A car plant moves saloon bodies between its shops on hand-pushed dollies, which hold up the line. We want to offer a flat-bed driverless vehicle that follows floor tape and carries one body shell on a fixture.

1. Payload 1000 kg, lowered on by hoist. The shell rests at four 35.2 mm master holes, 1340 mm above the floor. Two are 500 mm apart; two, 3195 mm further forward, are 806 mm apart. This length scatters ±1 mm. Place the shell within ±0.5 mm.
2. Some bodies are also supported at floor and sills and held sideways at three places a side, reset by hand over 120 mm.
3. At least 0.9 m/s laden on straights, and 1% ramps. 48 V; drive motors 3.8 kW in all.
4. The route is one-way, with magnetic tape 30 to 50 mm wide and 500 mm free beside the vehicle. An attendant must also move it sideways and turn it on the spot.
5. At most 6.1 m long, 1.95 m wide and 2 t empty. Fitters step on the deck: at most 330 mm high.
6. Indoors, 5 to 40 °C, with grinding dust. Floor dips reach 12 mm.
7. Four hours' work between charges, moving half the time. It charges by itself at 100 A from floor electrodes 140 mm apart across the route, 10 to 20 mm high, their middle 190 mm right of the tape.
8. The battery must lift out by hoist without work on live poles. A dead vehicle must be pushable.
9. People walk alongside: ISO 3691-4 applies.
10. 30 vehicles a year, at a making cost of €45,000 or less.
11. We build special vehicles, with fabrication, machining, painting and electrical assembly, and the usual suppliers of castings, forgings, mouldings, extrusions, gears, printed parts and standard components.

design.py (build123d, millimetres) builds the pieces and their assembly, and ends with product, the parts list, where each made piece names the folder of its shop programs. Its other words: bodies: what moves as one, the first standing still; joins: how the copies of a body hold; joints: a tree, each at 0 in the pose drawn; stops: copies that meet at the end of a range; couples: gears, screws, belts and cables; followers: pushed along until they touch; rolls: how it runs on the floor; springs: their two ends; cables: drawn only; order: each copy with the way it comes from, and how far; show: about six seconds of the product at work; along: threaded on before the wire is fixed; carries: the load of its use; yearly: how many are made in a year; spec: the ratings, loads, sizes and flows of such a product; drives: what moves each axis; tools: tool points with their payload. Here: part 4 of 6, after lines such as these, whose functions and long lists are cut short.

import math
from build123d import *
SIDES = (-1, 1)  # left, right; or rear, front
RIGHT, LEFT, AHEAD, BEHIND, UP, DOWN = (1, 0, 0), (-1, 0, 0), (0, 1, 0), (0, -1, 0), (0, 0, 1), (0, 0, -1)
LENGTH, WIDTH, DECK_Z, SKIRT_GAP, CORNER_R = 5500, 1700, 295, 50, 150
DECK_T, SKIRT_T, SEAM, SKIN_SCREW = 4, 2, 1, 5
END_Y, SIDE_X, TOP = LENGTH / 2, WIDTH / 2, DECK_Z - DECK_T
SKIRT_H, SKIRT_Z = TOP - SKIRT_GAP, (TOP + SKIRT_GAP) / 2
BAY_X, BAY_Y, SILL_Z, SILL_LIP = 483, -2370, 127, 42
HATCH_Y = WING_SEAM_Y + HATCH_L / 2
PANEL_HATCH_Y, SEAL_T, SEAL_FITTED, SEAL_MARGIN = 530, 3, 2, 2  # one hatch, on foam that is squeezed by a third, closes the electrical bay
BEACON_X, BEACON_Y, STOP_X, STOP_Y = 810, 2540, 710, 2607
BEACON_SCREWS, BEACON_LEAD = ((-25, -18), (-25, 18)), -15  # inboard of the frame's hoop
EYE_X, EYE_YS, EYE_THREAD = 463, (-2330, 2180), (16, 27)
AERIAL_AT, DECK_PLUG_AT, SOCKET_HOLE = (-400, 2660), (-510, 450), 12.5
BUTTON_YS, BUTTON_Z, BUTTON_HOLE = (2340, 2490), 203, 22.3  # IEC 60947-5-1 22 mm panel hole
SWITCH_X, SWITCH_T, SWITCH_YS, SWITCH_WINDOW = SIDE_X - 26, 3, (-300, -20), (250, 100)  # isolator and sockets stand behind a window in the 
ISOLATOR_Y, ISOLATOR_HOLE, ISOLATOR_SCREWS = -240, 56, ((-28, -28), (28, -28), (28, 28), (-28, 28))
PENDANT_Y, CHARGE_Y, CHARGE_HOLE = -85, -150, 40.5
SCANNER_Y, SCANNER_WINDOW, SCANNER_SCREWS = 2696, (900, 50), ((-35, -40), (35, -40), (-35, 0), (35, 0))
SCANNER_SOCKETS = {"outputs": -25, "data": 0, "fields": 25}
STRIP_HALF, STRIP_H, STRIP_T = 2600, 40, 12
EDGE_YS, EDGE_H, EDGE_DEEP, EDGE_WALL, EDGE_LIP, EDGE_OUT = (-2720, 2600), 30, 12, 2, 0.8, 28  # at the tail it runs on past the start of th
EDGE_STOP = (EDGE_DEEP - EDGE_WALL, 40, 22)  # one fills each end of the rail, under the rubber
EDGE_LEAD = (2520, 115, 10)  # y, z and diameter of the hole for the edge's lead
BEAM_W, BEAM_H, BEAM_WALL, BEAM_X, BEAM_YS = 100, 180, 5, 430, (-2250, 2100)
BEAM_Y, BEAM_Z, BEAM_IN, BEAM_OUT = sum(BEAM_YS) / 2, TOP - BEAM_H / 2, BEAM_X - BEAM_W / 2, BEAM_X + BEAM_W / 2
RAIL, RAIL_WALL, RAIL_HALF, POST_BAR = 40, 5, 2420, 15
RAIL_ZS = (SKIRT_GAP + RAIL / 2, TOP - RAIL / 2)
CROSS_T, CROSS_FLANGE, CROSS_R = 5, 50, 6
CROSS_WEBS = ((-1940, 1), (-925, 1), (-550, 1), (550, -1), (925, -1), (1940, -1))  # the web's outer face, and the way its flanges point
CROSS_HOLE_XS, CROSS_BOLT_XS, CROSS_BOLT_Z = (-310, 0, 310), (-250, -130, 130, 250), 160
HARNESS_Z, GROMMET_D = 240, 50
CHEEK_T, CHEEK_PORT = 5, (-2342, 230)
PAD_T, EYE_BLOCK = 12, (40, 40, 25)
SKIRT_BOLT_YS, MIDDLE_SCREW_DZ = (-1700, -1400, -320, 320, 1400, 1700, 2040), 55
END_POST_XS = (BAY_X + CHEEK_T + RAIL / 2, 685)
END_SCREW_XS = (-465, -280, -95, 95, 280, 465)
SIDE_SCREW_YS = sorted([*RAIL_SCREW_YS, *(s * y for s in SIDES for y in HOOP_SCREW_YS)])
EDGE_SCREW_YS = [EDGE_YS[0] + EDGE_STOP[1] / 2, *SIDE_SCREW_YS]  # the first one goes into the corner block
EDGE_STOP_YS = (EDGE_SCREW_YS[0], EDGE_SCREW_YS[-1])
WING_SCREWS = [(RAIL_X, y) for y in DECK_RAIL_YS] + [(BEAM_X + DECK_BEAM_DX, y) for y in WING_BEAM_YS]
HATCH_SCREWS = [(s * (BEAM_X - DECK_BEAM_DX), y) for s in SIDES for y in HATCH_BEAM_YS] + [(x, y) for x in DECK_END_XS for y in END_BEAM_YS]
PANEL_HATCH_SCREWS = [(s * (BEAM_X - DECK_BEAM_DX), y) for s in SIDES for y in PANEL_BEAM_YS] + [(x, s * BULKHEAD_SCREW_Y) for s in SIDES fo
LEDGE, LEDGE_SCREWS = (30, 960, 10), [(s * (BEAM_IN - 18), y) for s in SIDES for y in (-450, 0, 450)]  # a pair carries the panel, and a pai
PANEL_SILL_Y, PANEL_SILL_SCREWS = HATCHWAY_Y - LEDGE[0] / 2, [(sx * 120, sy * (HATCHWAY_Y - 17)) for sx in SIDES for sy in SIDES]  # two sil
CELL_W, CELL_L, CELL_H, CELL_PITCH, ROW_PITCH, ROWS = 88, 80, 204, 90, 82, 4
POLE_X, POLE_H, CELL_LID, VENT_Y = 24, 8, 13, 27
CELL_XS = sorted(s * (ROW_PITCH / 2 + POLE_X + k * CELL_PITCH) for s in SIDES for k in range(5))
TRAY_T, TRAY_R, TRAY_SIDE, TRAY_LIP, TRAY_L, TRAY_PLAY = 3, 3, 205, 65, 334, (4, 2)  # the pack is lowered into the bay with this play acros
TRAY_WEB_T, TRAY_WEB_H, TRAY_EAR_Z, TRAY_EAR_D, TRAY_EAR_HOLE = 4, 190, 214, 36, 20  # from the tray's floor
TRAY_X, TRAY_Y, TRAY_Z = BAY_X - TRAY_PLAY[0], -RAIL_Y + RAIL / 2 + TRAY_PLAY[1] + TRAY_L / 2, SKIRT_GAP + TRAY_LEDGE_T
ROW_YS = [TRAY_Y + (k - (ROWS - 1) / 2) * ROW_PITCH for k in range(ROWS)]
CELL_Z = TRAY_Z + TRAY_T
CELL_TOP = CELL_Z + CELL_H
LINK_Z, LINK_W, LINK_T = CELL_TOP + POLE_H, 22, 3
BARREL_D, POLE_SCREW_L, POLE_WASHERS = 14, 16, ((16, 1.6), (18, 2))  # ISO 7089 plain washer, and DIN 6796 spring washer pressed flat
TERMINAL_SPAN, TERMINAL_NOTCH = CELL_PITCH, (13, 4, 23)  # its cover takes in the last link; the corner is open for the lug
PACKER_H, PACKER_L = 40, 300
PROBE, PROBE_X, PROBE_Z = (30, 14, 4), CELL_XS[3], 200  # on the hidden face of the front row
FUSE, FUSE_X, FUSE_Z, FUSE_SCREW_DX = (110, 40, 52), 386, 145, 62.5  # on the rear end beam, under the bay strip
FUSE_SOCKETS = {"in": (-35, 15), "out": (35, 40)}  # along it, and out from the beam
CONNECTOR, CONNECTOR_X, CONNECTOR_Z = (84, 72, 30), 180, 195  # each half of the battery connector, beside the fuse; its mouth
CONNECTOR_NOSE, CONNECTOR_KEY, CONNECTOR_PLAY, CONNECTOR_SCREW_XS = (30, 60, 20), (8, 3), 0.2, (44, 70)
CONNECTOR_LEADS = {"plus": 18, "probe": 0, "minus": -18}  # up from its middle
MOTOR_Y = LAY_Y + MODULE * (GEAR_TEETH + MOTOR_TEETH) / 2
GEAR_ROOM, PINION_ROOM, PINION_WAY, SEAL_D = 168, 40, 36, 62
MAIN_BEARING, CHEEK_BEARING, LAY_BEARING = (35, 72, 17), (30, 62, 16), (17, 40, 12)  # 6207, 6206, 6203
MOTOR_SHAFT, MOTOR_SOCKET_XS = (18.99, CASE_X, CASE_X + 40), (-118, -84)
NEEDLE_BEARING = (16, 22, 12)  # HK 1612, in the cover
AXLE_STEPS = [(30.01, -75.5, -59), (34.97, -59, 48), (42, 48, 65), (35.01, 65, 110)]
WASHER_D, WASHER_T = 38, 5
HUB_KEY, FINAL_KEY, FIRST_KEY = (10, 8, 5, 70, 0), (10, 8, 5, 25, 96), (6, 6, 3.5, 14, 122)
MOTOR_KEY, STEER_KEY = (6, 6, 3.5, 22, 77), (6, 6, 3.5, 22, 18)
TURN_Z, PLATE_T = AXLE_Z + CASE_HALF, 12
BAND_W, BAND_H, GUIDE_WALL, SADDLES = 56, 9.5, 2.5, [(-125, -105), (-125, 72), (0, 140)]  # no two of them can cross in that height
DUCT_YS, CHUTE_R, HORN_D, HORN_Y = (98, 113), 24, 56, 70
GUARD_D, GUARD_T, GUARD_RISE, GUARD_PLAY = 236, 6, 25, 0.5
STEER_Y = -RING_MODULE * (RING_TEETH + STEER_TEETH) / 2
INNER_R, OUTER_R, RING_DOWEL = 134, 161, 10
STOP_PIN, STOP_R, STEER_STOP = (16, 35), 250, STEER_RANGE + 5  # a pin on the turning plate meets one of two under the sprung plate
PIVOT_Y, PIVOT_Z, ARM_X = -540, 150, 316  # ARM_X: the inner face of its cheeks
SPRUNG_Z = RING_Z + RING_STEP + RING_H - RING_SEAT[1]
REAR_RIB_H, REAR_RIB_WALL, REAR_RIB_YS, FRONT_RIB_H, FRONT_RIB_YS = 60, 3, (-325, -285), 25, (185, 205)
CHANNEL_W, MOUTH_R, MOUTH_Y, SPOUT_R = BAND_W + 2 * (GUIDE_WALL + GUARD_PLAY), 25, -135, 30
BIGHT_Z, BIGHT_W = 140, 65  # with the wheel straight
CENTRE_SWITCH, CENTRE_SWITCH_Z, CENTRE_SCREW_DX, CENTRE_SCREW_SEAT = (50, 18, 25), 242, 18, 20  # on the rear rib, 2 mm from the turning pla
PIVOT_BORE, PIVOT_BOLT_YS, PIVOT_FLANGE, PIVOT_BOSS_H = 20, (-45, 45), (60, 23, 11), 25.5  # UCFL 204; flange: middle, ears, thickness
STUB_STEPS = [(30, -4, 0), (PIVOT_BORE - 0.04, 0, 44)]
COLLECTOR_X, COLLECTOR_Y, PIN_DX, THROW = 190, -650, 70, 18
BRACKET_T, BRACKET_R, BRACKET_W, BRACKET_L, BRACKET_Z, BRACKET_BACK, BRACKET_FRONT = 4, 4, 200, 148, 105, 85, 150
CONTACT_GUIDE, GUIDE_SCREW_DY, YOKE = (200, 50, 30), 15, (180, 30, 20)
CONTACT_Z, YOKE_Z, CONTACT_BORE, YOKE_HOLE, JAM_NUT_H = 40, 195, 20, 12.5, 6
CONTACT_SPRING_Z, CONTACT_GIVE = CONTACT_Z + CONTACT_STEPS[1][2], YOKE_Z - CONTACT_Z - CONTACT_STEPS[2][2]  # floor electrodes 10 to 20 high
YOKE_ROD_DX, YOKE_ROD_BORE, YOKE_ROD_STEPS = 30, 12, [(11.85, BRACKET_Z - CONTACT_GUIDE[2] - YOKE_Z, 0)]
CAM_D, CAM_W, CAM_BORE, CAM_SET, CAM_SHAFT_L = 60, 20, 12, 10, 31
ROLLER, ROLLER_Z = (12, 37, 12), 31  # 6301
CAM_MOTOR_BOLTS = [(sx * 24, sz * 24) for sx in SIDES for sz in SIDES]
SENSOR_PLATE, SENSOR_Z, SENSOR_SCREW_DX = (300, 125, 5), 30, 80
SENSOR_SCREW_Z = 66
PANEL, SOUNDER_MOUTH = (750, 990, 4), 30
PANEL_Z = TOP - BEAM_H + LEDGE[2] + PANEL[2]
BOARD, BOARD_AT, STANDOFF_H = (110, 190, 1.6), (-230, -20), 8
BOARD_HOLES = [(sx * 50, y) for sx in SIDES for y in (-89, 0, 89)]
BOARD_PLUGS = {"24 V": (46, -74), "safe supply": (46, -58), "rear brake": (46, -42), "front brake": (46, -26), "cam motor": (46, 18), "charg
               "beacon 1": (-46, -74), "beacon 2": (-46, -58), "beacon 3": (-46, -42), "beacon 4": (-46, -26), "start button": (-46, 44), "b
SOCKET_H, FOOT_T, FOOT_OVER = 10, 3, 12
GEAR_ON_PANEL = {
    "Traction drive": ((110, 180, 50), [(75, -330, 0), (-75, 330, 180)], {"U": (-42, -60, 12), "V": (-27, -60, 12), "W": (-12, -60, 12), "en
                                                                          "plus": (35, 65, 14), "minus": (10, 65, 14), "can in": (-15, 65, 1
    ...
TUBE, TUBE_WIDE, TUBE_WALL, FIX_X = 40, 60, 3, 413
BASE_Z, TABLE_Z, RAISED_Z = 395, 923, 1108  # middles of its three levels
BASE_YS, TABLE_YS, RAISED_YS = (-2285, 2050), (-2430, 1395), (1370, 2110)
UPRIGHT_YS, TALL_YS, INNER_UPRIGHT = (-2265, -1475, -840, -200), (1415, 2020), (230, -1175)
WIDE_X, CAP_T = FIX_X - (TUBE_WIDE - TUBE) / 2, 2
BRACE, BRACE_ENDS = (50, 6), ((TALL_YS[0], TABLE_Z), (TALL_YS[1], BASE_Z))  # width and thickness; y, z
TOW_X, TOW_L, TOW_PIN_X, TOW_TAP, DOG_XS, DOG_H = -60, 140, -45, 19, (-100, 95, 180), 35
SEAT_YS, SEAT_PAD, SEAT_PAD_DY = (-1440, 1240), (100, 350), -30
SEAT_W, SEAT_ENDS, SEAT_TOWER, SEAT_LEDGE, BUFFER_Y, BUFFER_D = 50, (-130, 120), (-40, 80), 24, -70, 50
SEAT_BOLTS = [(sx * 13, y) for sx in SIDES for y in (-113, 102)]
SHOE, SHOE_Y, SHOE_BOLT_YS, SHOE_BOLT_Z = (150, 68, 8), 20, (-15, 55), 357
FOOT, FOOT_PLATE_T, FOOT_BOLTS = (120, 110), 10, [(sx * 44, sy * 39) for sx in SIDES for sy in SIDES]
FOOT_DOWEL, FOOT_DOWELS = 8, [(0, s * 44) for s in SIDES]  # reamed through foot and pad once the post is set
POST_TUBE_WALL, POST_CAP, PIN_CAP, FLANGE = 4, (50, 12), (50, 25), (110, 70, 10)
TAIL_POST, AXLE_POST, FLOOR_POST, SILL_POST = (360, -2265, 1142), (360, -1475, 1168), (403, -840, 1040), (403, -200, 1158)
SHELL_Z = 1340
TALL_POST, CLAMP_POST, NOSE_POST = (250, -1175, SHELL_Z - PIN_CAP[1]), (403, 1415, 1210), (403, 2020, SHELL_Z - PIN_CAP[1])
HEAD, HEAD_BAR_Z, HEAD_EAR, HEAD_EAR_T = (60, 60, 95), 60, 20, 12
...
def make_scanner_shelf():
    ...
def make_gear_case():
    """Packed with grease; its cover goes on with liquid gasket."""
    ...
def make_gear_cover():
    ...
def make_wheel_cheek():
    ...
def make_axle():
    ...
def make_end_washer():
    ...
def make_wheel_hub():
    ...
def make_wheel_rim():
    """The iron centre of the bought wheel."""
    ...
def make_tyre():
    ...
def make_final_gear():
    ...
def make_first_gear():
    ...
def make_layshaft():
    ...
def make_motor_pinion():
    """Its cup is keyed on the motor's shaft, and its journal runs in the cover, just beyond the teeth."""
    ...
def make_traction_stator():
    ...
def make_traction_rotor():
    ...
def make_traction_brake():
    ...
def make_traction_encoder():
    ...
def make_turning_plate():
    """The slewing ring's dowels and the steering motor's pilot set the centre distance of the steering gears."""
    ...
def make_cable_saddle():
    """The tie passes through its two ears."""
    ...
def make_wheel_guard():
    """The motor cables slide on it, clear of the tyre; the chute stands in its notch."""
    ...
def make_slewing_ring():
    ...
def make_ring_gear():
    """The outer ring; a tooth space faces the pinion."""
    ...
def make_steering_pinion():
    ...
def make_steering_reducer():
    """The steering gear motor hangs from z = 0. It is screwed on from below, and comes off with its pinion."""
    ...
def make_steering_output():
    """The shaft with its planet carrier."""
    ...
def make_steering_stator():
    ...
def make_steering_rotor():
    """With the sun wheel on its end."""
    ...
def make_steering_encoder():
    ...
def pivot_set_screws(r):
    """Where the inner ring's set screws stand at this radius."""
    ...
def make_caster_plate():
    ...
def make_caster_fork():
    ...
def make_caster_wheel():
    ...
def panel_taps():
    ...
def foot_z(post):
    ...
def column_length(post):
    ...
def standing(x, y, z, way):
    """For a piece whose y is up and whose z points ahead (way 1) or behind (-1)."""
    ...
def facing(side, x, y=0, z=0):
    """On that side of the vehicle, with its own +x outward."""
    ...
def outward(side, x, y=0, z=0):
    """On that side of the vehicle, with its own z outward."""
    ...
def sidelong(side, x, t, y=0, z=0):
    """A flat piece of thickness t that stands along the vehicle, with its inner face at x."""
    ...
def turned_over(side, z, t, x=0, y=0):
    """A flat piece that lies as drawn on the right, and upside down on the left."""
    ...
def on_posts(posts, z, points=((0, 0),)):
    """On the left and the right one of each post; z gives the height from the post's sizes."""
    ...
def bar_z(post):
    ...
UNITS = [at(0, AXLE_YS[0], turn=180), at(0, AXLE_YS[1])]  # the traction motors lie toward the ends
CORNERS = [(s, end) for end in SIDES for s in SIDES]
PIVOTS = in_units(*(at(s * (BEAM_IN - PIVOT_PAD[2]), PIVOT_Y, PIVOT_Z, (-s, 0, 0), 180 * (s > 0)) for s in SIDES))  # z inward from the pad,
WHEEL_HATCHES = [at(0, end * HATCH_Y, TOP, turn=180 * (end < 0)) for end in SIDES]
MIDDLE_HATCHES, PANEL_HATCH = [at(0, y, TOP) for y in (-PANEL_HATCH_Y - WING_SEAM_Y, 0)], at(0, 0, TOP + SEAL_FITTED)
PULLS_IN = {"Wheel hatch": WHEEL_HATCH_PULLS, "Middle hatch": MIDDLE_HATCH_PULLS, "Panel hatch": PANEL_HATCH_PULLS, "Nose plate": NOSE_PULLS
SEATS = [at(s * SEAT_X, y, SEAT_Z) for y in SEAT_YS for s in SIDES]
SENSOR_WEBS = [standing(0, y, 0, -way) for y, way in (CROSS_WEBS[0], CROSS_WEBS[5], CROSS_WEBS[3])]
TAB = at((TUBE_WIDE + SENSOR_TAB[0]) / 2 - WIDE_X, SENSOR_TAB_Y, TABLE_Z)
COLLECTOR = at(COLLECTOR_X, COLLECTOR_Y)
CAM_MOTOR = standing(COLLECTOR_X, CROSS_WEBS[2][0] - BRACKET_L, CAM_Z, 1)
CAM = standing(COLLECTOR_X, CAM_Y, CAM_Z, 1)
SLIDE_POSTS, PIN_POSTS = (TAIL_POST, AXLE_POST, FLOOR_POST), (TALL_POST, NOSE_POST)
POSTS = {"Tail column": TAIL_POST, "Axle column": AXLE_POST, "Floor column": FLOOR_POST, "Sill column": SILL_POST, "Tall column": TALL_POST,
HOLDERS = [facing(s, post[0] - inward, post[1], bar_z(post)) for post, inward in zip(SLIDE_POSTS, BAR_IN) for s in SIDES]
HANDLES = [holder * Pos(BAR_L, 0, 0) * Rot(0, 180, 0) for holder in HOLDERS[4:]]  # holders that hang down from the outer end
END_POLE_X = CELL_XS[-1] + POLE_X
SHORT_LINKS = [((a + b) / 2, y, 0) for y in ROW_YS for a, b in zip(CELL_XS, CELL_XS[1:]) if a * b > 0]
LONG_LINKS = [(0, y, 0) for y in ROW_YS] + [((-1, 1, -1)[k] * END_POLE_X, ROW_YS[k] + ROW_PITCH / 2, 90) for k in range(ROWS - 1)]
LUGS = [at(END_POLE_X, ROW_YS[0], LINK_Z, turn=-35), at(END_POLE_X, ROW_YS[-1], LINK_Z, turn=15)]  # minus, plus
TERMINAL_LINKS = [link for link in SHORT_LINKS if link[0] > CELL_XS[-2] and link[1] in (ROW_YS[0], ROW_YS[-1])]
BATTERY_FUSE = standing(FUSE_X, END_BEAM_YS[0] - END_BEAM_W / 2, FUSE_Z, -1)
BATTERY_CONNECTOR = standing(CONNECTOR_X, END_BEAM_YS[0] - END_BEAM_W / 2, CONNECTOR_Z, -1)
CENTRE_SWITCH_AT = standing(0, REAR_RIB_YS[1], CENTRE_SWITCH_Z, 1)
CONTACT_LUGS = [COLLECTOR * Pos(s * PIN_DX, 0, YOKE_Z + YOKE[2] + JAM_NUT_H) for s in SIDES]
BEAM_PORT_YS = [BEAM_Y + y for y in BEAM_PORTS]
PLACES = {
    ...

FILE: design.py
    "Pivot ring": PIVOTS,
    "Pivot set screw": [pivot * place for pivot in PIVOTS for place in pivot_set_screws(STUB_STEPS[1][0] / 2 + 5)],
    "Pivot screw": [pivot * Pos(y, 0, PIVOT_FLANGE[2]) for pivot in PIVOTS for y in PIVOT_BOLT_YS],
    # charging collector
    "Collector bracket": [COLLECTOR * Pos(0, 0, BRACKET_Z)],
    "Bracket screw": [at(x, CROSS_WEBS[2][0] - BRACKET_T, CROSS_BOLT_Z, BEHIND) for x in CROSS_BOLT_XS[2:]],
    "Bracket nut": [at(x, CROSS_WEBS[2][0] + CROSS_T, CROSS_BOLT_Z, AHEAD) for x in CROSS_BOLT_XS[2:]],
    "Contact guide": [COLLECTOR * Pos(0, 0, BRACKET_Z - CONTACT_GUIDE[2] / 2)],
    "Contact guide screw": [COLLECTOR * Pos(0, s * GUIDE_SCREW_DY, BRACKET_Z + BRACKET_T) for s in SIDES],
    "Contact pin": [COLLECTOR * Pos(s * PIN_DX, 0, CONTACT_Z) for s in SIDES],
    "Contact spring": [COLLECTOR * Pos(s * PIN_DX, 0, CONTACT_SPRING_Z) for s in SIDES],
    "Return spring": [COLLECTOR * Pos(s * YOKE_ROD_DX, 0, BRACKET_Z) for s in SIDES],
    "Yoke rod": [COLLECTOR * Pos(s * YOKE_ROD_DX, 0, YOKE_Z) for s in SIDES],
    "Yoke screw": [COLLECTOR * Pos(s * YOKE_ROD_DX, 0, YOKE_Z + YOKE[2]) for s in SIDES],
    "Contact yoke": [COLLECTOR * Pos(0, 0, YOKE_Z + YOKE[2] / 2)],
    "Jam nut": [lug * Pos(0, 0, -JAM_NUT_H) for lug in CONTACT_LUGS],
    "Contact lug": CONTACT_LUGS,
    "Contact nut": [lug * Pos(0, 0, LINK_T) for lug in CONTACT_LUGS],
    "Cam motor": [CAM_MOTOR],
    "Cam shaft": [CAM_MOTOR],
    "Cam motor screw": [CAM_MOTOR * Pos(*p, BRACKET_T) for p in CAM_MOTOR_BOLTS],
    "Crank disc": [CAM],
    "Cam set screw": [CAM * at(0, 1 - CAM_BORE / 2 - 20, CAM_SET, BEHIND)],
    "Crank pin": [CAM * Pos(0, THROW, 0)],
    "Roller inner ring": [CAM * Pos(0, THROW, ROLLER_Z)],
    "Roller outer ring": [CAM * Pos(0, THROW, ROLLER_Z)],
    # sensors and panel
    "Sensor plate": SENSOR_WEBS,
    "Sensor plate screw": [web * Pos(x, CROSS_BOLT_Z, SENSOR_PLATE[2]) for web in SENSOR_WEBS for x in CROSS_BOLT_XS[1:3]],
    "Sensor plate nut": [web * at(x, CROSS_BOLT_Z, -CROSS_T, DOWN) for web in SENSOR_WEBS for x in CROSS_BOLT_XS[1:3]],
    "Tape sensor": [web * Pos(0, 0, SENSOR_PLATE[2]) for web in SENSOR_WEBS[:2]],
    "Tape sensor screw": [web * Pos(s * SENSOR_SCREW_DX, SENSOR_SCREW_Z, SENSOR_PLATE[2] + 25) for web in SENSOR_WEBS[:2] for s in SIDES],
    "Tag reader": [SENSOR_WEBS[2] * Pos(0, 0, SENSOR_PLATE[2])],
    "Tag reader screw": [SENSOR_WEBS[2] * Pos(s * SENSOR_SCREW_DX, SENSOR_SCREW_Z, SENSOR_PLATE[2] + 45) for s in SIDES],
    "Scanner": [at(0, SCANNER_Y, SKIRT_GAP + RAIL + CHEEK_T)],
    "Scanner screw": [at(x, SCANNER_Y + y, SKIRT_GAP + RAIL, DOWN) for x, y in SCANNER_SCREWS],
    "Electrical panel": [at(0, 0, PANEL_Z - PANEL[2])],
    "Panel screw": [at(*p, PANEL_Z) for p in LEDGE_SCREWS + PANEL_SILL_SCREWS],
    **{name: [at(x, y, PANEL_Z, turn=turn) for x, y, turn in places] for name, (_, places, _) in GEAR_ON_PANEL.items()},
    "Unit screw": [at(p.X, p.Y, PANEL_Z + FOOT_T) for p in panel_taps()],
    "Standoff": [at(BOARD_AT[0] + x, BOARD_AT[1] + y, PANEL_Z) for x, y in BOARD_HOLES],
    "Interface board": [at(*BOARD_AT, PANEL_Z + STANDOFF_H)],
    "Board screw": [at(BOARD_AT[0] + x, BOARD_AT[1] + y, PANEL_Z + STANDOFF_H + BOARD[2]) for x, y in BOARD_HOLES],
    # battery
    "Battery tray": [at(0, TRAY_Y, TRAY_Z)],
    "Tray side": [outward(s, TRAY_X - TRAY_T, TRAY_Y, TRAY_Z + TRAY_SIDE / 2) for s in SIDES],
    "Tray web": [at(-TRAY_WEB_T / 2, TRAY_Y, CELL_Z, RIGHT)],
    "Side packer": [at(s * (TRAY_X - TRAY_T + CELL_XS[-1] + CELL_W / 2 + 1) / 2, TRAY_Y, CELL_Z + TRAY_R + PACKER_H / 2) for s in SIDES],
    "Middle packer": [at(s * (CELL_XS[5] - (CELL_W - TRAY_WEB_T) / 2 - 1) / 2, TRAY_Y, CELL_Z + TRAY_R + PACKER_H / 2) for s in SIDES],
    "Cell": [at(x, y, CELL_Z, turn=180 * (k % 2)) for k, y in enumerate(ROW_YS) for x in CELL_XS],
    "Cell probe": [standing(PROBE_X, ROW_YS[-1] + (CELL_L - 1) / 2, PROBE_Z, 1)],
    "Short link": [at(x, y, LINK_Z, turn=turn) for x, y, turn in SHORT_LINKS],
    "Long link": [at(x, y, LINK_Z, turn=turn) for x, y, turn in LONG_LINKS],
    "Battery lug": LUGS,
    "Pole screw": [at(x + s * POLE_X, y, LINK_Z + LINK_T) for y in ROW_YS for x in CELL_XS for s in SIDES],
    "Short cover": [at(x, y, CELL_TOP, turn=turn) for x, y, turn in SHORT_LINKS if (x, y, turn) not in TERMINAL_LINKS],
    "Long cover": [at(x, y, CELL_TOP, turn=turn) for x, y, turn in LONG_LINKS],
    "Terminal cover": [at(END_POLE_X - TERMINAL_SPAN / 2, y, CELL_TOP) for _, y, _ in TERMINAL_LINKS],
    "Battery fuse": [BATTERY_FUSE],
    "Fuse screw": [BATTERY_FUSE * Pos(s * FUSE_SCREW_DX, 0, FOOT_T) for s in SIDES],
    "Battery socket": [BATTERY_CONNECTOR],
    "Battery socket screw": [BATTERY_CONNECTOR * Pos(x, 0, CONNECTOR[2]) for x in CONNECTOR_SCREW_XS],
    "Battery plug": [BATTERY_CONNECTOR],
    # skirts
    "Rear skirt": [sidelong(s, SIDE_X - SKIRT_T, SKIRT_T) for s in SIDES],
    "Middle skirt": [sidelong(-1, SIDE_X - SKIRT_T, SKIRT_T)],
    "Isolator skirt": [sidelong(1, SIDE_X - SKIRT_T, SKIRT_T)],
    "Button skirt": [sidelong(-1, SIDE_X - SKIRT_T, SKIRT_T)],
    "Front skirt": [sidelong(1, SIDE_X - SKIRT_T, SKIRT_T)],
    "Rear corner": [at(0, 0, SKIRT_Z, turn=180), at(0, 0, SKIRT_Z, DOWN)],
    "Front corner": [at(0, 0, SKIRT_Z, DOWN, 180), at(0, 0, SKIRT_Z)],
    "Sill": [standing(0, -END_Y, 0, 1)],
    "Nose panel": [standing(0, END_Y, 0, -1)],
    "End screw": [*(at(s * x, end * END_Y, z, (0, end, 0)) for s, end in CORNERS for x in END_POST_XS for z in (SKIRT_Z, *RAIL_ZS)),
                  *(at(x, end * END_Y, z, (0, end, 0)) for end, z in ((-1, RAIL_ZS[0]), (1, RAIL_ZS[0]), (1, RAIL_ZS[1])) for x in END_SCREW_XS)],
    "Side screw": [outward(s, SIDE_X, y, z) for s in SIDES for y, z in ((0, SKIRT_Z - MIDDLE_SCREW_DZ), (0, SKIRT_Z + MIDDLE_SCREW_DZ))],
    "Skirt washer": [outward(s, SIDE_X, y, SKIRT_Z) for s in SIDES for y in SKIRT_BOLT_YS],
    "Skirt bolt": [outward(s, SIDE_X + 1.6, y, SKIRT_Z) for s in SIDES for y in SKIRT_BOLT_YS],
    "Rubbing strip": [facing(s, SIDE_X, 0, RAIL_ZS[1]) for s in SIDES],
    "Strip screw": [outward(s, SIDE_X + STRIP_T, y, RAIL_ZS[1]) for s in SIDES for y in SIDE_SCREW_YS],
    "Edge rail": [turned_over(s, RAIL_ZS[0], 0, SIDE_X) for s in SIDES],
    "Edge screw": [outward(s, SIDE_X + EDGE_WALL, y, RAIL_ZS[0]) for s in SIDES for y in EDGE_SCREW_YS[1:-1]],
    "Safety edge": [turned_over(s, RAIL_ZS[0], 0, SIDE_X) for s in SIDES],
    "Edge stop": [facing(s, SIDE_X + EDGE_WALL + EDGE_STOP[0] / 2, y, RAIL_ZS[0]) for s in SIDES for y in EDGE_STOP_YS],
    "Edge stop screw": [outward(s, SIDE_X + EDGE_WALL + EDGE_STOP[0], y, RAIL_ZS[0]) for s in SIDES for y in EDGE_STOP_YS],
    "Corner block": [turned_over(s, RAIL_ZS[0], 0, SIDE_X) for s in SIDES],
    "Edge grommet": [outward(s, SIDE_X, *EDGE_LEAD[:2]) for s in SIDES],
    "Skirt button": [outward(-1, SIDE_X, y, BUTTON_Z) for y in BUTTON_YS],
    "Pendant socket": [outward(1, SWITCH_X, PENDANT_Y, SKIRT_Z)],
    "Button nut": [*(at(SKIRT_T - SIDE_X, y, BUTTON_Z, RIGHT) for y in BUTTON_YS), at(SWITCH_X - SWITCH_T, PENDANT_Y, SKIRT_Z, LEFT)],
    "Charge socket": [outward(1, SWITCH_X, CHARGE_Y, SKIRT_Z)],
    "Charge socket nut": [at(SWITCH_X - SWITCH_T, CHARGE_Y, SKIRT_Z, LEFT)],
    "Isolator": [outward(1, SWITCH_X, ISOLATOR_Y, SKIRT_Z)],
    "Isolator screw": [outward(1, SWITCH_X + 4, ISOLATOR_Y + y, SKIRT_Z + z) for y, z in ISOLATOR_SCREWS],
    "Isolator nut": [at(SWITCH_X - SWITCH_T, ISOLATOR_Y + y, SKIRT_Z + z, LEFT) for y, z in ISOLATOR_SCREWS],
    # deck
    "Rear wing": [turned_over(s, TOP, DECK_T) for s in SIDES],
    "Left wing": [turned_over(-1, TOP, DECK_T)],
    "Right wing": [turned_over(1, TOP, DECK_T)],
    "Front wing": [turned_over(s, TOP, DECK_T) for s in SIDES],
    "Tail plate": [at(0, 0, TOP)],
    "Wheel hatch": WHEEL_HATCHES,

    "Middle hatch": MIDDLE_HATCHES,
    "Panel hatch": [PANEL_HATCH],
    "Hatch seal": [PANEL_HATCH * Pos(0, 0, -SEAL_T)],
    "Panel hatch screw": [PANEL_HATCH * Pos(*p, DECK_T) for p in PANEL_HATCH_SCREWS],
    "Nose plate": [at(0, 0, TOP)],
    "Bay strip": [at(0, 0, TOP)],
    "Deck screw": [at(*p, DECK_Z) for p in [*((s * x, y) for s in SIDES for x, y in WING_SCREWS), *HATCH_SCREWS, *((x, end * HATCH_Y + y) for end in SIDES for x, y in LEDGE_SCREWS)]],
    "Lifting eye": [at(s * EYE_X, y, DECK_Z, turn=-20 - 10 * s) for y in EYE_YS for s in SIDES],
    "Beacon base": [facing(s, BEACON_X, end * BEACON_Y, DECK_Z) for s, end in CORNERS],
    "Beacon dome": [facing(s, BEACON_X, end * BEACON_Y, DECK_Z) for s, end in CORNERS],
    "Beacon screw": [at(s * (BEACON_X + x), end * BEACON_Y + y, TOP, DOWN) for s, end in CORNERS for x, y in BEACON_SCREWS],
    "Stop switch": [at(s * STOP_X, end * STOP_Y, DECK_Z) for s, end in CORNERS],
    "Stop button": [at(s * STOP_X, end * STOP_Y, DECK_Z) for s, end in CORNERS],
    "Stop nut": [at(s * STOP_X, end * STOP_Y, TOP, DOWN) for s, end in CORNERS],
    "Aerial": [at(*AERIAL_AT, DECK_Z)],
    "Deck plug": [at(*DECK_PLUG_AT, DECK_Z)],
    "Socket nut": [at(*p, TOP, DOWN) for p in (AERIAL_AT, DECK_PLUG_AT)],
    # fixture
    "Seat": SEATS,
    "Seat screw": [seat * Pos(*p, SEAT_LEDGE) for seat in SEATS for p in SEAT_BOLTS],
    "Buffer": [seat * Pos(0, BUFFER_Y, SEAT_LEDGE) for seat in SEATS],
    "Shoe": [sidelong(s, FIX_X + TUBE / 2, SHOE[2], y, SHOE_BOLT_Z) for y in SEAT_YS for s in SIDES],
    "Shoe bolt": [outward(s, FIX_X + TUBE / 2 + SHOE[2], y + dy, SHOE_BOLT_Z) for s in SIDES for y in SEAT_YS for dy in SHOE_BOLT_YS],
    "Base rail": [at(s * FIX_X, sum(BASE_YS) / 2, BASE_Z) for s in SIDES],
    "Base cross": [*(at(0, y, BASE_Z) for y in (*UPRIGHT_YS, INNER_UPRIGHT[1], *TALL_YS)), at(0, TALL_YS[0], TABLE_Z)],
    "Upright": [at(s * x, y, (BASE_Z + TABLE_Z) / 2) for x, y in (*((FIX_X, y) for y in UPRIGHT_YS), INNER_UPRIGHT) for s in SIDES],
    "Tall upright": [at(s * FIX_X, y, (BASE_Z + RAISED_Z) / 2) for y in TALL_YS for s in SIDES],
    "Table rail": [at(s * WIDE_X, sum(TABLE_YS) / 2, TABLE_Z) for s in SIDES],
    "Table cross": [*(at(0, y, TABLE_Z) for y in (*UPRIGHT_YS, INNER_UPRIGHT[1])), *(at(0, y, RAISED_Z) for y in TALL_YS)],
    "Raised rail": [at(s * WIDE_X, sum(RAISED_YS) / 2, RAISED_Z) for s in SIDES],
    "Square cap": [standing(s * FIX_X, y, BASE_Z, end) for end, y in zip(SIDES, BASE_YS) for s in SIDES],
    "Wide cap": [standing(s * WIDE_X, y, z, end) for y, z, end in ((TABLE_YS[0], TABLE_Z, -1), (RAISED_YS[0], RAISED_Z, -1), (RAISED_YS[1], RAISED_Z, 1)) for s in SIDES],
    "Tow block": [at(TOW_X, TALL_YS[1], BASE_Z + TUBE)],
    "Stop dog": [at(x, TALL_YS[1], BASE_Z - (TUBE + DOG_H) / 2) for x in DOG_XS],
    "Front brace": [sidelong(s, FIX_X + TUBE / 2, BRACE[1], *(sum(ends) / 2 for ends in zip(*BRACE_ENDS))) * Rot(0, 0, math.degrees(math.atan2(BASE_Z - TABLE_Z, TALL_YS[1] - TALL_YS[0]))) for s in SIDES],
    "Sensor tab": [TAB],
    "Body sensor": [TAB * Pos(SENSOR_DX, 0, SENSOR_TAB[2])],
    "Sensor nut": [TAB * at(SENSOR_DX, 0, 0, DOWN)],
    "Post pad": on_posts(POSTS.values(), lambda post: foot_z(post) - PAD_T),
    "Post foot": on_posts(POSTS.values(), foot_z),
    "Foot bolt": on_posts(POSTS.values(), lambda post: foot_z(post) + FOOT_PLATE_T, FOOT_BOLTS),
    "Foot dowel": on_posts(POSTS.values(), lambda post: foot_z(post) - 10, FOOT_DOWELS),
    **{name: on_posts([post], lambda post: post[2] - column_length(post) / 2) for name, post in POSTS.items()},
    "Post flange": on_posts(SLIDE_POSTS, lambda post: post[2]),
    "Pin cap": on_posts(PIN_POSTS, lambda post: post[2]),
    "Post cap": on_posts([CLAMP_POST], lambda post: post[2]),
    "Sill arm": [facing(s, *SILL_POST) for s in SIDES],
    "Sill gusset": [facing(s, *SILL_POST) * at(TUBE / 2, SILL_GUSSET[2] / 2, 0, BEHIND) for s in SIDES],
    "Slide head": on_posts(SLIDE_POSTS, lambda post: post[2] + FLANGE[2]),
    "Head screw": on_posts(SLIDE_POSTS, lambda post: post[2] + FLANGE[2] + HEAD_EAR_T, HEAD_BOLTS),
    "Slide bar": [holder * at(up=RIGHT, turn=180 * (holder.position.X > 0)) for holder in HOLDERS],
    "Pin holder": [*HOLDERS, *HANDLES],
    "Holder screw": [holder * at(-HOLDER[0], 0, 0, LEFT) for holder in (*HOLDERS, *HANDLES)],
    "Bar washer": [holder * at(BAR_L, 0, 0, RIGHT) for holder in HOLDERS[:4]],
    "Bar screw": [holder * at(BAR_L + WASHER_T, 0, 0, RIGHT) for holder in HOLDERS[:4]],
    "Clamp knob": [at(s * post[0], post[1] - BAR_D / 2 + BAR_GROOVE[2], bar_z(post), BEHIND) for post in SLIDE_POSTS for s in SIDES],
    "Locating pin": [*(holder * at(-HOLDER[0], 0, HOLDER_RISE, LEFT) for holder in HOLDERS), at(TOW_X + TOW_PIN_X, TALL_YS[1], BASE_Z + 1.5 * TUBE)],
    "Round pin": [at(-TALL_POST[0], TALL_POST[1], SHELL_Z)],
    "Diamond pin": [at(-NOSE_POST[0], NOSE_POST[1], SHELL_Z)],
    "Guide pin": [at(x, y, SHELL_Z) for x, y, _ in PIN_POSTS],
    "Rest rod": on_posts([FLOOR_POST], lambda post: post[2] + FLANGE[2] + HEAD[2]),
    "Clamp lever": on_posts([CLAMP_POST], lambda post: post[2] + POST_CAP[1]),
    "Body shell": [Pos()],
}
PLACES["Hatch pull"] = [hatch * at(x, y, DECK_T, turn=turn) for name, pulls in PULLS_IN.items() for hatch in PLACES[name] for x, y, turn in pulls]


def copies(name, piece):
    return [place * piece for place in PLACES[name]]


# ---------------------------------------------------------------- harness
# 48 V from the battery, 95 A rated and 200 A peak, on 35 mm2: plus, battery plug, 200 A battery fuse, isolator, 160 A fuse, main contactor, branch fuses; minus through the plug and the monitor's shunt to the minus block.
#   The plug parts both poles and the cell probe's pair, so the pack is hoisted out with no tool on a pole.
#   Neither pole lies on the frame. Before the contactor closes, the precharge relay fills the drives' capacitors through 22 ohm (2.4 A, 1 s).
#   Two traction drives (40 A rated, 80 A peak) have 63 A fuses and 10 mm2, and three single cores of 10 mm2 to the motor.
#   Two steering drives (11 A rated, 25 A peak) have 20 A fuses and 2.5 mm2, and a cable of 3 x 2.5 mm2 to the motor.
#   Motor, brake and encoder cables run through the cross members and the bore of the slewing ring.
# 48 V charging, 100 A on 25 mm2: contact pins, charge contactor, 125 A tap of the fuse holder, and minus block.
#   A portable charger revives a flat battery, on 10 mm2: charge socket, socket contactor, 63 A tap. Ahead of that contactor a 15 A tap feeds the converter's second input, whose diode keeps the socket dead.
#   The socket's cap bridges one pair of its pilot contacts, and the charger's plug the other. The safety controller lets the vehicle move only with the cap on, and closes the socket contactor only with the plug in.
#   The battery monitor reads current, voltage and the probe on a cell; over 45 C or 62 V, or with no probe, its alarm contact makes the safety controller open both charging contactors.
# 24 V, 12 A, from the converter, which hangs on a 15 A tap ahead of the main contactor: computer, safety controller, interface board.
#   The safety controller reads four stop buttons, two safety edges, the scanner, two centre switches and the pendant's enabling switch in two channels, and the main contactor's mirror contact.
#   Its cable to each drive carries the logic's 24 V, two channels of safe torque off, and the drive's safe speed, direction and position.
#   Each steering angle comes from a safety encoder, and is checked at the wheel itself: the centre switch must be on within 1 degree of straight and off beyond 3, or the vehicle stops.
#   From the safe speed and angles the safety controller selects the scanner's fields, in two channels; the scanner stops the vehicle on any pattern that isn't valid.
#   The scanner's warning field slows the vehicle through the computer. Its protective field stops it on the drives' ramp of 1 m/s2; then torque goes off and the brakes (2 x 0.9 A) close.
#   A stop button or edge takes no ramp: within 40 ms torque is off and the brakes bite, with 1.5 m/s2 or more when laden. It also cuts the cam motor and opens all three contactors; only the reset button arms it again.
#   The safe speed falls with the larger steering angle: 1.05 m/s to 1 degree, 0.5 to 3, 0.25 to 10, 0.15 to 30, and 0.1 beyond. So no point of a flank goes on sideways further than the 13 mm that its edge gives.
#   By itself the vehicle runs only forward, with both wheels within 30 degrees of straight, on a route that leaves 500 mm free beside it, into which its tail swings in bends.
#   Reversing, crabbing and spinning need the pendant, held enabled, and never exceed 0.3 m/s.
#   The interface board switches both brakes, four beacons, the sounder, the cam motor and the charge contactor, and reads the start button, the body sensor, the cam motor's switch and the stop state.
#   Its leads end in JST plugs: supplies on VH; beacons and sounder on XH 2, cam motor 3, brakes 4, charge contactor 5; start button on PH 2, body sensor 3, link 4.
#   The computer reaches the drives by CAN, and the board, the monitor and the safety controller by RS-485; it reads the scanner's warnings, and feeds and reads the tape sensors, the tag reader and the radio.
# Beams, bulkheads, panel and sealed hatch make a closed bay for the electrics; its grommets are packed with sealing putty round the cables.
# Cable ties hold the runs, and the motor cables at their saddles; they aren't drawn

def cable(d, finish, corners, body="frame"):
    """A cable along straight runs, bent at each corner. A corner may name the body that it lies on from there: (body, point)."""
    marks = []
    for corner in corners:
        body, corner = corner if isinstance(corner, tuple) and len(corner) == 2 else (body, corner)
        marks.append((body, Vector(corner)))
    points, r = [p for _, p in marks], 3.15 * d
    ways = [(b - a).normalized() for a, b in zip(points, points[1:])]
    through = [(marks[0][0], points[0], ways[0])]
    for (body, point), a, b in zip(marks[1:], ways, ways[1:]):
        angle = math.radians(a.get_angle(b))
        if angle < 0.01:
            through.append((body, point, a))
            continue
        reach = r * math.tan(angle / 2)
        middle = point + (b - a).normalized() * (r / math.cos(angle / 2) - r)
        through += [(body, point - a * reach, a), *[(body, middle, (a + b).normalized())] * (angle > 0.9), (body, point + b * reach, b)]
    through.append((marks[-1][0], points[-1], ways[-1]))
    return {"d": d, "finish": finish, "through": [[body, [round(v, 2) for v in point], [round(v, 4) for v in way]] for body, point, way in through]}


def spot(place, *point):
    return tuple((place * Pos(*point)).position)


def socket(name, which, copy=0):
    if name == "Interface board":
        return spot(PLACES[name][0], *BOARD_PLUGS[which], BOARD[2])
    (_, _, h), _, sockets = GEAR_ON_PANEL[name]
    return spot(PLACES[name][copy], *sockets[which][:2], h + SOCKET_H)


def down_to(end, z):
    return [(end[0], end[1], z), end]


def jumper(d, finish, a, b, z):
    """From socket to socket over the panel, at height z."""
    return cable(d, finish, [a, (a[0], a[1], z), *down_to(b, z)])


def along_beam(side, y_from, port, lane):
    """Inside a main beam from y_from, and out through a port in its inner wall."""
    dx, dz = lane
    x, y, z = side * BEAM_X + dx, BEAM_PORT_YS[port] + dx * side * math.copysign(1, y_from), HARNESS_Z + dz
    return [(x, y_from, z), (x, y, z), (side * (BEAM_IN - 35), y, z)]


def signal(finish, start, end, lane, goal, d=5):
    """From a corner of the vehicle through the left beam to a socket on the panel."""
    return cable(d, finish, [*start, *along_beam(-1, (-2342, 2230)[end > 0], (1, 2)[end > 0], lane), *down_to(goal, HARNESS_Z + lane[1] + 8)])


def from_corner(side, end, x, y, z, lane):
    """Down from a lamp or switch; at the rear, on through the bay's cheek, and from the right along the end beam, over the battery's connector."""
    low, port_y = HARNESS_Z + lane[1] - (10 if side < 0 and end < 0 else 30), CHEEK_PORT[0] + lane[0]
    cheek = [(side * (BAY_X + 45), port_y, CHEEK_PORT[1] + lane[1]), (side * (BAY_X - 20), port_y, CHEEK_PORT[1] + lane[1])]
    if side > 0:
        high, face = HARNESS_Z + 28 + lane[0], BATTERY_CONNECTOR.position.Y - 4
        cheek += [(BEAM_X, port_y, high), (BEAM_IN, face, high), (40 - BEAM_IN, face, high), (-10 - BEAM_IN, port_y, HARNESS_Z + lane[1])]
    return [(side * x, end * y, z), (side * x, end * y, min(low, z - 30)), *(cheek if end < 0 else [])]


def through_webs(end, dx, dz, goal):
    """From a wheel's bay through the middle of a cross member and a bulkhead, to a socket on the panel."""
    x, z = end * dx, HARNESS_Z + dz
    return [(x, end * (CROSS_WEBS[4][0] + 60), z), (x, end * (CROSS_WEBS[3][0] - 60), z), *down_to(goal, z)]


def motor_cables(k):
    """From the sockets of a drive unit's motors, up the chute, between its horns, along the liner, down into a bight and through a cross member and a bulkhead.
    They slide untied from the chute to the cross member: over the whole steering range a core draws 10 mm at most from its bight, or gives it 85."""
    end, name, unit = SIDES[k], ("rear", "front")[k], UNITS[k]
    under, floor, back, cables = TURN_Z - 15, SPRUNG_Z + GUIDE_WALL, REAR_RIB_YS[0], []
    saddle_x = SADDLES[0][0]
    cores = [(7, "orange rubber", [(MOTOR_SOCKET_XS[1], MOTOR_Y - 4 + 8 * n, under)], 8 * n - 6.5, way, socket("Traction drive", pole, k)) for n, (pole, way) in enumerate(zip("UVW", ((-1, -10), (0, 0), (4, 11))))]
    for d, finish, start, lane, (dx, dz), goal in (
            *cores,
            (6, "black rubber", [(-149, MOTOR_Y, 180), (-149, MOTOR_Y, under), (-149, MOTOR_Y + 40, under)], 17, (9, -6), socket("Interface board", f"{name} brake")),
            (6, "green rubber", [(-189, MOTOR_Y - 16, 167), (-189, MOTOR_Y - 16, under), (-189, MOTOR_Y + 48, under)], 24, (12, 4), socket("Traction drive", "encoder", k)),
            (9, "orange rubber", [(-50, STEER_Y, 100), (saddle_x - 4, STEER_Y, 100), (saddle_x - 4, STEER_Y, under), (saddle_x - 4, 161, under)], -15.5, (-10, 6), socket("Steering drive", "motor", k)),
            (6, "green rubber", [(-40, STEER_Y, 45), (-62, STEER_Y, 45), (saddle_x + 5, STEER_Y + 15, 45), (saddle_x + 5, STEER_Y + 15, under), (saddle_x + 5, 150, under)], -24, (-10, -6), socket("Steering drive", "encoder", k))):
        rise, over, drop, z = DUCT_YS[0] + d / 2, floor + d / 2, back - SPOUT_R - d / 2, HARNESS_Z + dz
        turning = [spot(unit, *p) for p in (*start, (lane, start[-1][1], under), (lane, rise, under), (lane, rise, over), (lane, HORN_Y, over))]
        sprung = [spot(unit, *p) for p in ((lane, MOUTH_Y, over), (lane, drop, over))]
        bight = [spot(unit, *p) for p in ((lane, drop, BIGHT_Z), (lane, drop - BIGHT_W, BIGHT_Z), (dx, PIVOT_Y, z))]
        fixed = [*bight, *through_webs(end, dx, dz, goal)]
        cables.append(cable(d, finish, [(f"{name} turntable", turning[0]), *turning[1:], (f"{name} carrier", sprung[0]), *sprung[1:], ("frame", fixed[0]), *fixed[1:]]))
    x, y, z = spot(CENTRE_SWITCH_AT, -CENTRE_SWITCH[0] / 2, 0, 9)
    over = SPRUNG_Z + 4
    sprung = [spot(unit, *p) for p in ((x, y, z), (150, y, z), (190, y, over), (190, back - 20, over))]
    fixed = through_webs(end, -4, 15, socket("Safety controller", f"{name} centre"))
    return [*cables, cable(5, "yellow rubber", [(f"{name} carrier", sprung[0]), *sprung[1:], ("frame", fixed[0]), *fixed[1:]])]


def from_skirt(d, finish, y, lane, goal):
    """From a socket behind the right skirt, straight through the right beam."""
    dy, dz = lane
    port = (BEAM_PORT_YS[2] + dy, HARNESS_Z + dz)
    return cable(d, finish, [(SWITCH_X - 38, y, SKIRT_Z), (SWITCH_X - 90, y, SKIRT_Z), (BEAM_OUT + 60, *port), (BEAM_IN - 45, *port), *down_to(goal, port[1] + 10)])


def connector_lead(which, half, reach=0):
    """Where a lead leaves the battery's plug (half -1) or socket (1), or a point so much further out."""
    return spot(BATTERY_CONNECTOR, (CONNECTOR[0] + reach if half > 0 else CONNECTOR_NOSE[0] - CONNECTOR[0] - reach), CONNECTOR_LEADS[which], CONNECTOR[2] / 2)


def pack_lead(finish, start, which, reach):
    """Along the front of the pack, and round into the back of its plug; the loop lets the plug be drawn."""
    turn = connector_lead(which, -1, reach)
    return cable(11, finish, [*start, (turn[0], *start[-1][1:]), turn, connector_lead(which, -1)])


def power_cables():
    red, black = "red rubber", "black rubber"
    lug = lambda place, y: spot(place, 0, y, BARREL_D / 2)
    fuse = {name: spot(BATTERY_FUSE, x, FUSE[1] / 2 + SOCKET_H, z) for name, (x, z) in FUSE_SOCKETS.items()}
    pole_z, switch_x, port_y = LINK_Z + BARREL_D / 2, SWITCH_X - 55, BEAM_PORT_YS[1]
    side_x, out_y = lug(LUGS[0], 44)[0], fuse["out"][1]
    holder, plus, minus, monitor, precharge = (lambda which, name=name: socket(name, which) for name in ("Fuse holder", "Branch fuses", "Distribution block", "Battery monitor", "Precharge relay"))
    cables = [
        pack_lead(red, [lug(LUGS[1], 30), lug(LUGS[1], 57)], "plus", 50),
        pack_lead(black, [lug(LUGS[0], 30), lug(LUGS[0], 44), (side_x, -2450, pole_z), (side_x, BAY_Y + 10, TOP - 6), (BEAM_IN, BAY_Y + 22, TOP - 6)], "minus", 70),
        cable(11, red, [connector_lead("plus", 1), *down_to(fuse["in"], connector_lead("plus", 1)[2])]),
        cable(11, red, [*down_to(fuse["out"], HARNESS_Z)[::-1], (fuse["out"][0], -2200, HARNESS_Z), (440, -2000, HARNESS_Z), (440, port_y - 8, HARNESS_Z), (BEAM_OUT + 80, port_y - 8, HARNESS_Z),
                        (switch_x - 50, ISOLATOR_Y - 10, SKIRT_Z), (switch_x, ISOLATOR_Y - 10, SKIRT_Z)]),
        cable(11, red, [(switch_x, ISOLATOR_Y + 10, SKIRT_Z), (switch_x - 60, ISOLATOR_Y + 10, SKIRT_Z), (BEAM_OUT + 70, port_y + 8, HARNESS_Z), (BEAM_IN - 40, port_y + 8, HARNESS_Z), *down_to(holder("in"), HARNESS_Z)]),
        cable(11, black, [connector_lead("minus", 1), connector_lead("minus", 1, 25), (BEAM_IN - 5, out_y, HARNESS_Z), (440, out_y, HARNESS_Z), (440, -2230, HARNESS_Z), (430, -2100, HARNESS_Z - 14), (421, -1900, HARNESS_Z),
                          (421, port_y - 8, HARNESS_Z), (190, port_y - 8, HARNESS_Z), *down_to(monitor("in"), HARNESS_Z + 20)]),
        jumper(11, black, monitor("out"), minus("feed"), 245),
        jumper(11, red, holder("out"), socket("Main contactor", "in"), 250),
        jumper(11, red, socket("Main contactor", "out"), plus("feed"), 250),
        jumper(4, red, holder("precharge"), precharge("in"), 196), jumper(4, red, precharge("out"), plus("precharge"), 226),
        jumper(9, red, socket("Charge contactor", "out"), holder("charge"), 268), jumper(4, red, holder("sense"), monitor("sense"), 200),
        from_skirt(7, red, CHARGE_Y - 8, (-10, 0), socket("Socket contactor", "in")), from_skirt(7, black, CHARGE_Y + 8, (0, -8), minus("7")),
        jumper(7, red, socket("Socket contactor", "out"), holder("socket"), 280), jumper(4, red, socket("Socket contactor", "tap"), socket("Converter", "charger"), 212),
        jumper(4, red, holder("control"), socket("Converter", "plus"), 278), jumper(4, black, minus("5"), socket("Converter", "minus"), 205)]
    for k in range(2):
        for name, d, way, z in (("Traction drive", 7, k + 1, 222), ("Steering drive", 5, k + 3, 206)):
            cables += [jumper(d, red, plus(str(way)), socket(name, "plus", k), z), jumper(d, black, minus(str(way)), socket(name, "minus", k), z + 8)]
    hole_x, web = CROSS_HOLE_XS[2], CROSS_WEBS[2][0]
    for k, (dx, dz, finish, goal) in enumerate(((-9, 8, black, minus("6")), (9, -6, red, socket("Charge contactor", "in")))):
        x, y, z = lug(CONTACT_LUGS[k], 62)
        loop = [(x, y, z - 60), (hole_x + dx, y, z - 60)] * (k == 1)  # the pin next to the grommet gets its slack from a loop
        cables.append(cable(9, finish, [(f"contact {k + 1}", lug(CONTACT_LUGS[k], 30)), (x, y, z), *loop[:1], *(("frame", p) for p in (*loop[1:], (hole_x + dx, y, HARNESS_Z + dz))),
                                        (hole_x + dx, web + 70, HARNESS_Z + dz), *down_to(goal, HARNESS_Z + 15)]))
    return cables


def control_cables():
    grey, yellow, violet = "grey rubber", "yellow rubber", "violet rubber"
    board, safety, computer = (lambda which, name=name: socket(name, which) for name in ("Interface board", "Safety controller", "Computer"))
    chain = [("Traction drive", 1), ("Steering drive", 1), ("Traction drive", 0), ("Steering drive", 0)]
    cables = [jumper(5, grey, socket("Converter", str(k + 1)), goal, 214 + 7 * k) for k, goal in enumerate((board("24 V"), safety("24 V"), computer("24 V")))]
    cables += [jumper(5, violet, a, socket(name, "can in", k), 213) for a, (name, k) in zip([computer("can"), *(socket(name, "can out", k) for name, k in chain)], chain)]
    cables += [jumper(6, yellow, safety(f"drive {4 - n}"), socket(name, "safety", k), 220) for n, (name, k) in enumerate(chain)]
    cables += [jumper(4, yellow, safety("coil"), socket("Main contactor", "coil"), 232), jumper(4, yellow, safety("mirror"), socket("Main contactor", "mirror"), 238),
               jumper(4, yellow, safety("precharge"), socket("Precharge relay", "coil"), 244), jumper(5, yellow, safety("rails"), board("safe supply"), 228),
               from_skirt(7, yellow, PENDANT_Y, (8, 6), safety("pendant")), jumper(5, violet, safety("link"), computer("safety"), 226),
               jumper(4, grey, board("charge coil"), socket("Charge contactor", "coil"), 218), jumper(4, grey, board("sounder"), socket("Sounder", "lead"), 198),
               jumper(5, violet, board("link"), computer("link"), 204), jumper(5, violet, computer("radio"), socket("Radio", "data"), 236),
               jumper(5, violet, socket("Battery monitor", "data"), computer("battery"), 230), jumper(4, yellow, socket("Battery monitor", "alarm"), safety("alarm"), 266),
               from_skirt(5, yellow, CHARGE_Y, (-2, 11), safety("pilot")), jumper(4, yellow, safety("socket coil"), socket("Socket contactor", "coil"), 272)]
    for k, (side, end) in enumerate(CORNERS):
        lanes = ((-10, 5 * side), (-3, 5 * side))
        cables += [signal(grey, from_corner(side, end, BEACON_X + BEACON_LEAD, BEACON_Y, DECK_Z, lanes[0]), end, lanes[0], board(f"beacon {k + 1}")),
                   signal(yellow, from_corner(side, end, STOP_X, STOP_Y, DECK_Z - 40, lanes[1]), end, lanes[1], safety(f"stop {k + 1}"))]
    for k, side in enumerate(SIDES):
        x, (y, z, _) = side * (SIDE_X + 18), EDGE_LEAD
        cables.append(signal(yellow, [(x, y, RAIL_ZS[0] + EDGE_H / 2 - 1), (x, y, z), (side * 770, y, z), (side * 770, y, 180)], 1, (4, 5 * side), safety(f"edge {k + 1}"), 4))
        cables.append(signal(grey, [(38 - SIDE_X, BUTTON_YS[k], BUTTON_Z), (90 - SIDE_X, BUTTON_YS[k], BUTTON_Z)], 1, (11, 5 * side), (safety("reset"), board("start button"))[k]))
    scanner = {name: [spot(PLACES["Scanner"][0], x, y, 28) for y in (-62, -120)] for name, x in SCANNER_SOCKETS.items()}
    probe, face, high = spot(PLACES["Cell probe"][0], -PROBE[0] / 2, 0, PROBE[2] / 2), BATTERY_CONNECTOR.position.Y - 3, HARNESS_Z + 10
    turn_x = connector_lead("probe", 1, 40)[0]
    cables += [signal(yellow, scanner["outputs"], 1, (-4, -13), safety("scanner")), signal(violet, scanner["data"], 1, (-4, 13), computer("scanner")), signal(yellow, scanner["fields"], 1, (11, 13), safety("fields")),
               cable(4, grey, [probe, (probe[0] + 60, *probe[1:]), (0, face, CONNECTOR_Z), (connector_lead("probe", -1, 45)[0], face, CONNECTOR_Z), connector_lead("probe", -1, 15), connector_lead("probe", -1)]),
               signal(grey, [connector_lead("probe", 1), connector_lead("probe", 1, 10), (turn_x, face, CONNECTOR_Z), (turn_x, face, high), (40 - BEAM_IN, face, high), (-10 - BEAM_IN, CHEEK_PORT[0] + 4, high)],
                      -1, (4, 5), socket("Battery monitor", "probe"), 4),
               signal("black rubber", [(*AERIAL_AT, DECK_Z - 18), (*AERIAL_AT, 240)], 1, (4, 13), socket("Radio", "aerial"), 4)]
    for k, (name, outer, inner) in enumerate((("rear tape", 0, 1), ("front tape", 3, 2))):
        x, y, z = spot(PLACES["Tape sensor"][k], 0, SENSOR_SCREW_Z + 24, 12.5)
        run = along_beam(-1, BEAM_PORT_YS[outer], inner, (4, -13))
        cables.append(cable(5, grey, [(x, y, z), (x, y, 200), (50 - BEAM_IN, *run[0][1:]), *run, *down_to(computer(name), HARNESS_Z - 5)]))
    x, y, z = spot(PLACES["Tag reader"][0], 0, SENSOR_SCREW_Z + 24, 22.5)
    cables.append(cable(5, grey, [(x, y, z), (x, y, 125), (x, y + 60, 150), (x, y + 60, HARNESS_Z - 17), (x, y - 100, HARNESS_Z - 17), *down_to(computer("tags"), HARNESS_Z - 17)]))
    x, y, z = spot(CAM_MOTOR, 80, 20, -24)
    hole_x, web = CROSS_HOLE_XS[2], CROSS_WEBS[2][0]
    cables.append(cable(5, grey, [(x, y, z), (x, y, z + 25), (hole_x, y, z + 25), (hole_x, web - 40, HARNESS_Z - 9), (hole_x, web + 80, HARNESS_Z - 9), *down_to(board("cam motor"), HARNESS_Z - 9)]))
    (x, y), port_y = DECK_PLUG_AT, BEAM_PORT_YS[2]
    cables.append(cable(4, grey, [(x, y, DECK_Z - 18), (x, y, HARNESS_Z), (x - 10, port_y + 16, HARNESS_Z), (35 - BEAM_IN, port_y + 16, HARNESS_Z), *down_to(board("body sensor"), HARNESS_Z + 13)]))
    sensor = spot(PLACES["Body sensor"][0], 0, 0, -40)
    behind = (-FIX_X + 8, UPRIGHT_YS[3] + TUBE / 2 + 4)
    cables.append(cable(5, "black rubber", [(x, y, DECK_Z + 42), (x, y, 385), (-450, 330, 452), (-385, 150, 445), (-380, -60, 425), (*behind, 440), (*behind, 800), *down_to(sensor, 850)]))
    return cables


if __name__ == "__main__":
    assembly = Compound(children=[
        *copies("Main beam", make_main_beam()),  # Main beam
        *copies("End beam", make_end_beam()),  # End beam
        *copies("Beam cap", make_beam_cap()),  # Beam cap
        *copies("Cross member", make_cross_member()),  # Cross member
        *copies("Rear bulkhead", make_rear_bulkhead()),  # Rear bulkhead
        *copies("Front bulkhead", make_front_bulkhead()),  # Front bulkhead
        *copies("Top rail", make_top_rail()),  # Top rail
        *copies("Low rail", make_low_rail()),  # Low rail
        *copies("End hoop", make_end_hoop()),  # End hoop
        *copies("Half hoop", make_half_hoop()),  # Half hoop
        *copies("Outrigger", make_outrigger()),  # Outrigger
        *copies("Skirt post", make_skirt_post()),  # Skirt post
        *copies("Middle post", make_middle_post()),  # Middle post
        *copies("End post", make_end_post()),  # End post
        *copies("Bay cheek", make_bay_cheek()),  # Bay cheek
        *copies("Tray ledge", make_tray_ledge()),  # Tray ledge
        *copies("Caster pad", make_caster_pad()),  # Caster pad
        *copies("Caster gusset", make_caster_gusset()),  # Caster gusset
        *copies("Pivot pad", make_pivot_pad()),  # Pivot pad
        *copies("Spring bracket", make_spring_bracket()),  # Spring bracket
        *copies("Spring cup", make_spring_cup()),  # Spring cup
        *copies("Seat pad", make_seat_pad()),  # Seat pad
        *copies("Eye block", make_eye_block()),  # Eye block
        *copies("Panel ledge", make_panel_ledge()),  # Panel ledge
        *copies("Panel sill", make_panel_sill()),  # Panel sill
        *copies("Hatch ledge", make_hatch_ledge()),  # Hatch ledge
        *copies("Switch plate", make_switch_plate()),  # Switch plate
        *copies("Scanner shelf", make_scanner_shelf()),  # Scanner shelf
        *copies("Conduit", make_conduit()),  # Conduit
        *copies("Grommet", make_grommet(GROMMET_D, 42, CROSS_T)),  # Grommet
        *copies("Caster plate", make_caster_plate()),  # Caster plate

        *copies("Caster fork", make_caster_fork()),  # Caster fork
        *copies("Caster wheel", make_caster_wheel()),  # Caster wheel
        *copies("Caster bolt", make_flange_bolt(*FLANGE_BOLTS["Caster bolt"])),  # Caster bolt
        *copies("Gear case", make_gear_case()),  # Gear case
        *copies("Gear cover", make_gear_cover()),  # Gear cover
        *copies("Cover dowel", make_dowel(6, 20)),  # Cover dowel
        *copies("Cover screw", make_cap_screw(6, 30)),  # Cover screw
        *copies("Wheel cheek", make_wheel_cheek()),  # Wheel cheek
        *copies("Main outer ring", make_outer_ring(MAIN_BEARING)),  # Main outer ring
        *copies("Main inner ring", make_inner_ring(MAIN_BEARING)),  # Main inner ring
        *copies("Cheek outer ring", make_outer_ring(CHEEK_BEARING)),  # Cheek outer ring
        *copies("Cheek inner ring", make_inner_ring(CHEEK_BEARING)),  # Cheek inner ring
        *copies("Lay outer ring", make_outer_ring(LAY_BEARING)),  # Lay outer ring
        *copies("Lay inner ring", make_inner_ring(LAY_BEARING)),  # Lay inner ring
        *copies("Axle seal", make_ring(AXLE_STEPS[2][0], SEAL_D, 7)),  # Axle seal
        *copies("Axle", make_axle()),  # Axle
        *copies("Axle washer", make_end_washer()),  # Axle washer
        *copies("Axle screw", make_cap_screw(10, 25)),  # Axle screw
        *copies("Hub key", make_key(HUB_KEY)),  # Hub key
        *copies("Wheel hub", make_wheel_hub()),  # Wheel hub
        *copies("Wheel rim", make_wheel_rim()),  # Wheel rim
        *copies("Tyre", make_tyre()),  # Tyre
        *copies("Wheel screw", make_cap_screw(10, 25)),  # Wheel screw
        *copies("Final key", make_key(FINAL_KEY)),  # Final key
        *copies("Final gear", make_final_gear()),  # Final gear
        *copies("Layshaft", make_layshaft()),  # Layshaft
        *copies("First key", make_key(FIRST_KEY)),  # First key
        *copies("First gear", make_first_gear()),  # First gear
        *copies("Motor pinion", make_motor_pinion()),  # Motor pinion
        *copies("Motor key", make_key(MOTOR_KEY)),  # Motor key
        *copies("Pinion set screw", make_set_screw(6, 6)),  # Pinion set screw
        *copies("Needle bearing", make_ring(NEEDLE_BEARING[0] + 0.02, *NEEDLE_BEARING[1:])),  # Needle bearing
        *copies("Traction stator", make_traction_stator()),  # Traction stator
        *copies("Traction rotor", make_traction_rotor()),  # Traction rotor
        *copies("Traction brake", make_traction_brake()),  # Traction brake
        *copies("Traction encoder", make_traction_encoder()),  # Traction encoder
        *copies("Motor screw", make_cap_screw(8, 25)),  # Motor screw
        *copies("Turning plate", make_turning_plate()),  # Turning plate
        *copies("Plate dowel", make_dowel(6, 20)),  # Plate dowel
        *copies("Plate screw", make_sunk_screw(8, 25)),  # Plate screw
        *copies("Inner dowel", make_dowel(RING_DOWEL, 20)),  # Inner dowel
        *copies("Turning stop", make_dowel(*STOP_PIN)),  # Turning stop
        *copies("Cable saddle", make_cable_saddle()),  # Cable saddle
        *copies("Saddle screw", make_cap_screw(4, 8)),  # Saddle screw
        *copies("Steering reducer", make_steering_reducer()),  # Steering reducer
        *copies("Steering output", make_steering_output()),  # Steering output
        *copies("Steering stator", make_steering_stator()),  # Steering stator
        *copies("Steering rotor", make_steering_rotor()),  # Steering rotor
        *copies("Steering encoder", make_steering_encoder()),  # Steering encoder
        *copies("Reducer screw", make_cap_screw(6, 25)),  # Reducer screw
        *copies("Steering key", make_key(STEER_KEY)),  # Steering key
        *copies("Steering pinion", make_steering_pinion()),  # Steering pinion
        *copies("Pinion washer", make_ring(8.4, 24, 2)),  # Pinion washer
        *copies("Pinion screw", make_button_screw(8, 16)),  # Pinion screw
        *copies("Slewing ring", make_slewing_ring()),  # Slewing ring
        *copies("Ring gear", make_ring_gear()),  # Ring gear
        *copies("Ring screw", make_cap_screw(8, 30)),  # Ring screw
        *copies("Guard standoff", make_standoff(4, 7, GUARD_RISE)),  # Guard standoff
        *copies("Wheel guard", make_wheel_guard()),  # Wheel guard
        *copies("Guard screw", make_sunk_screw(4, 12)),  # Guard screw
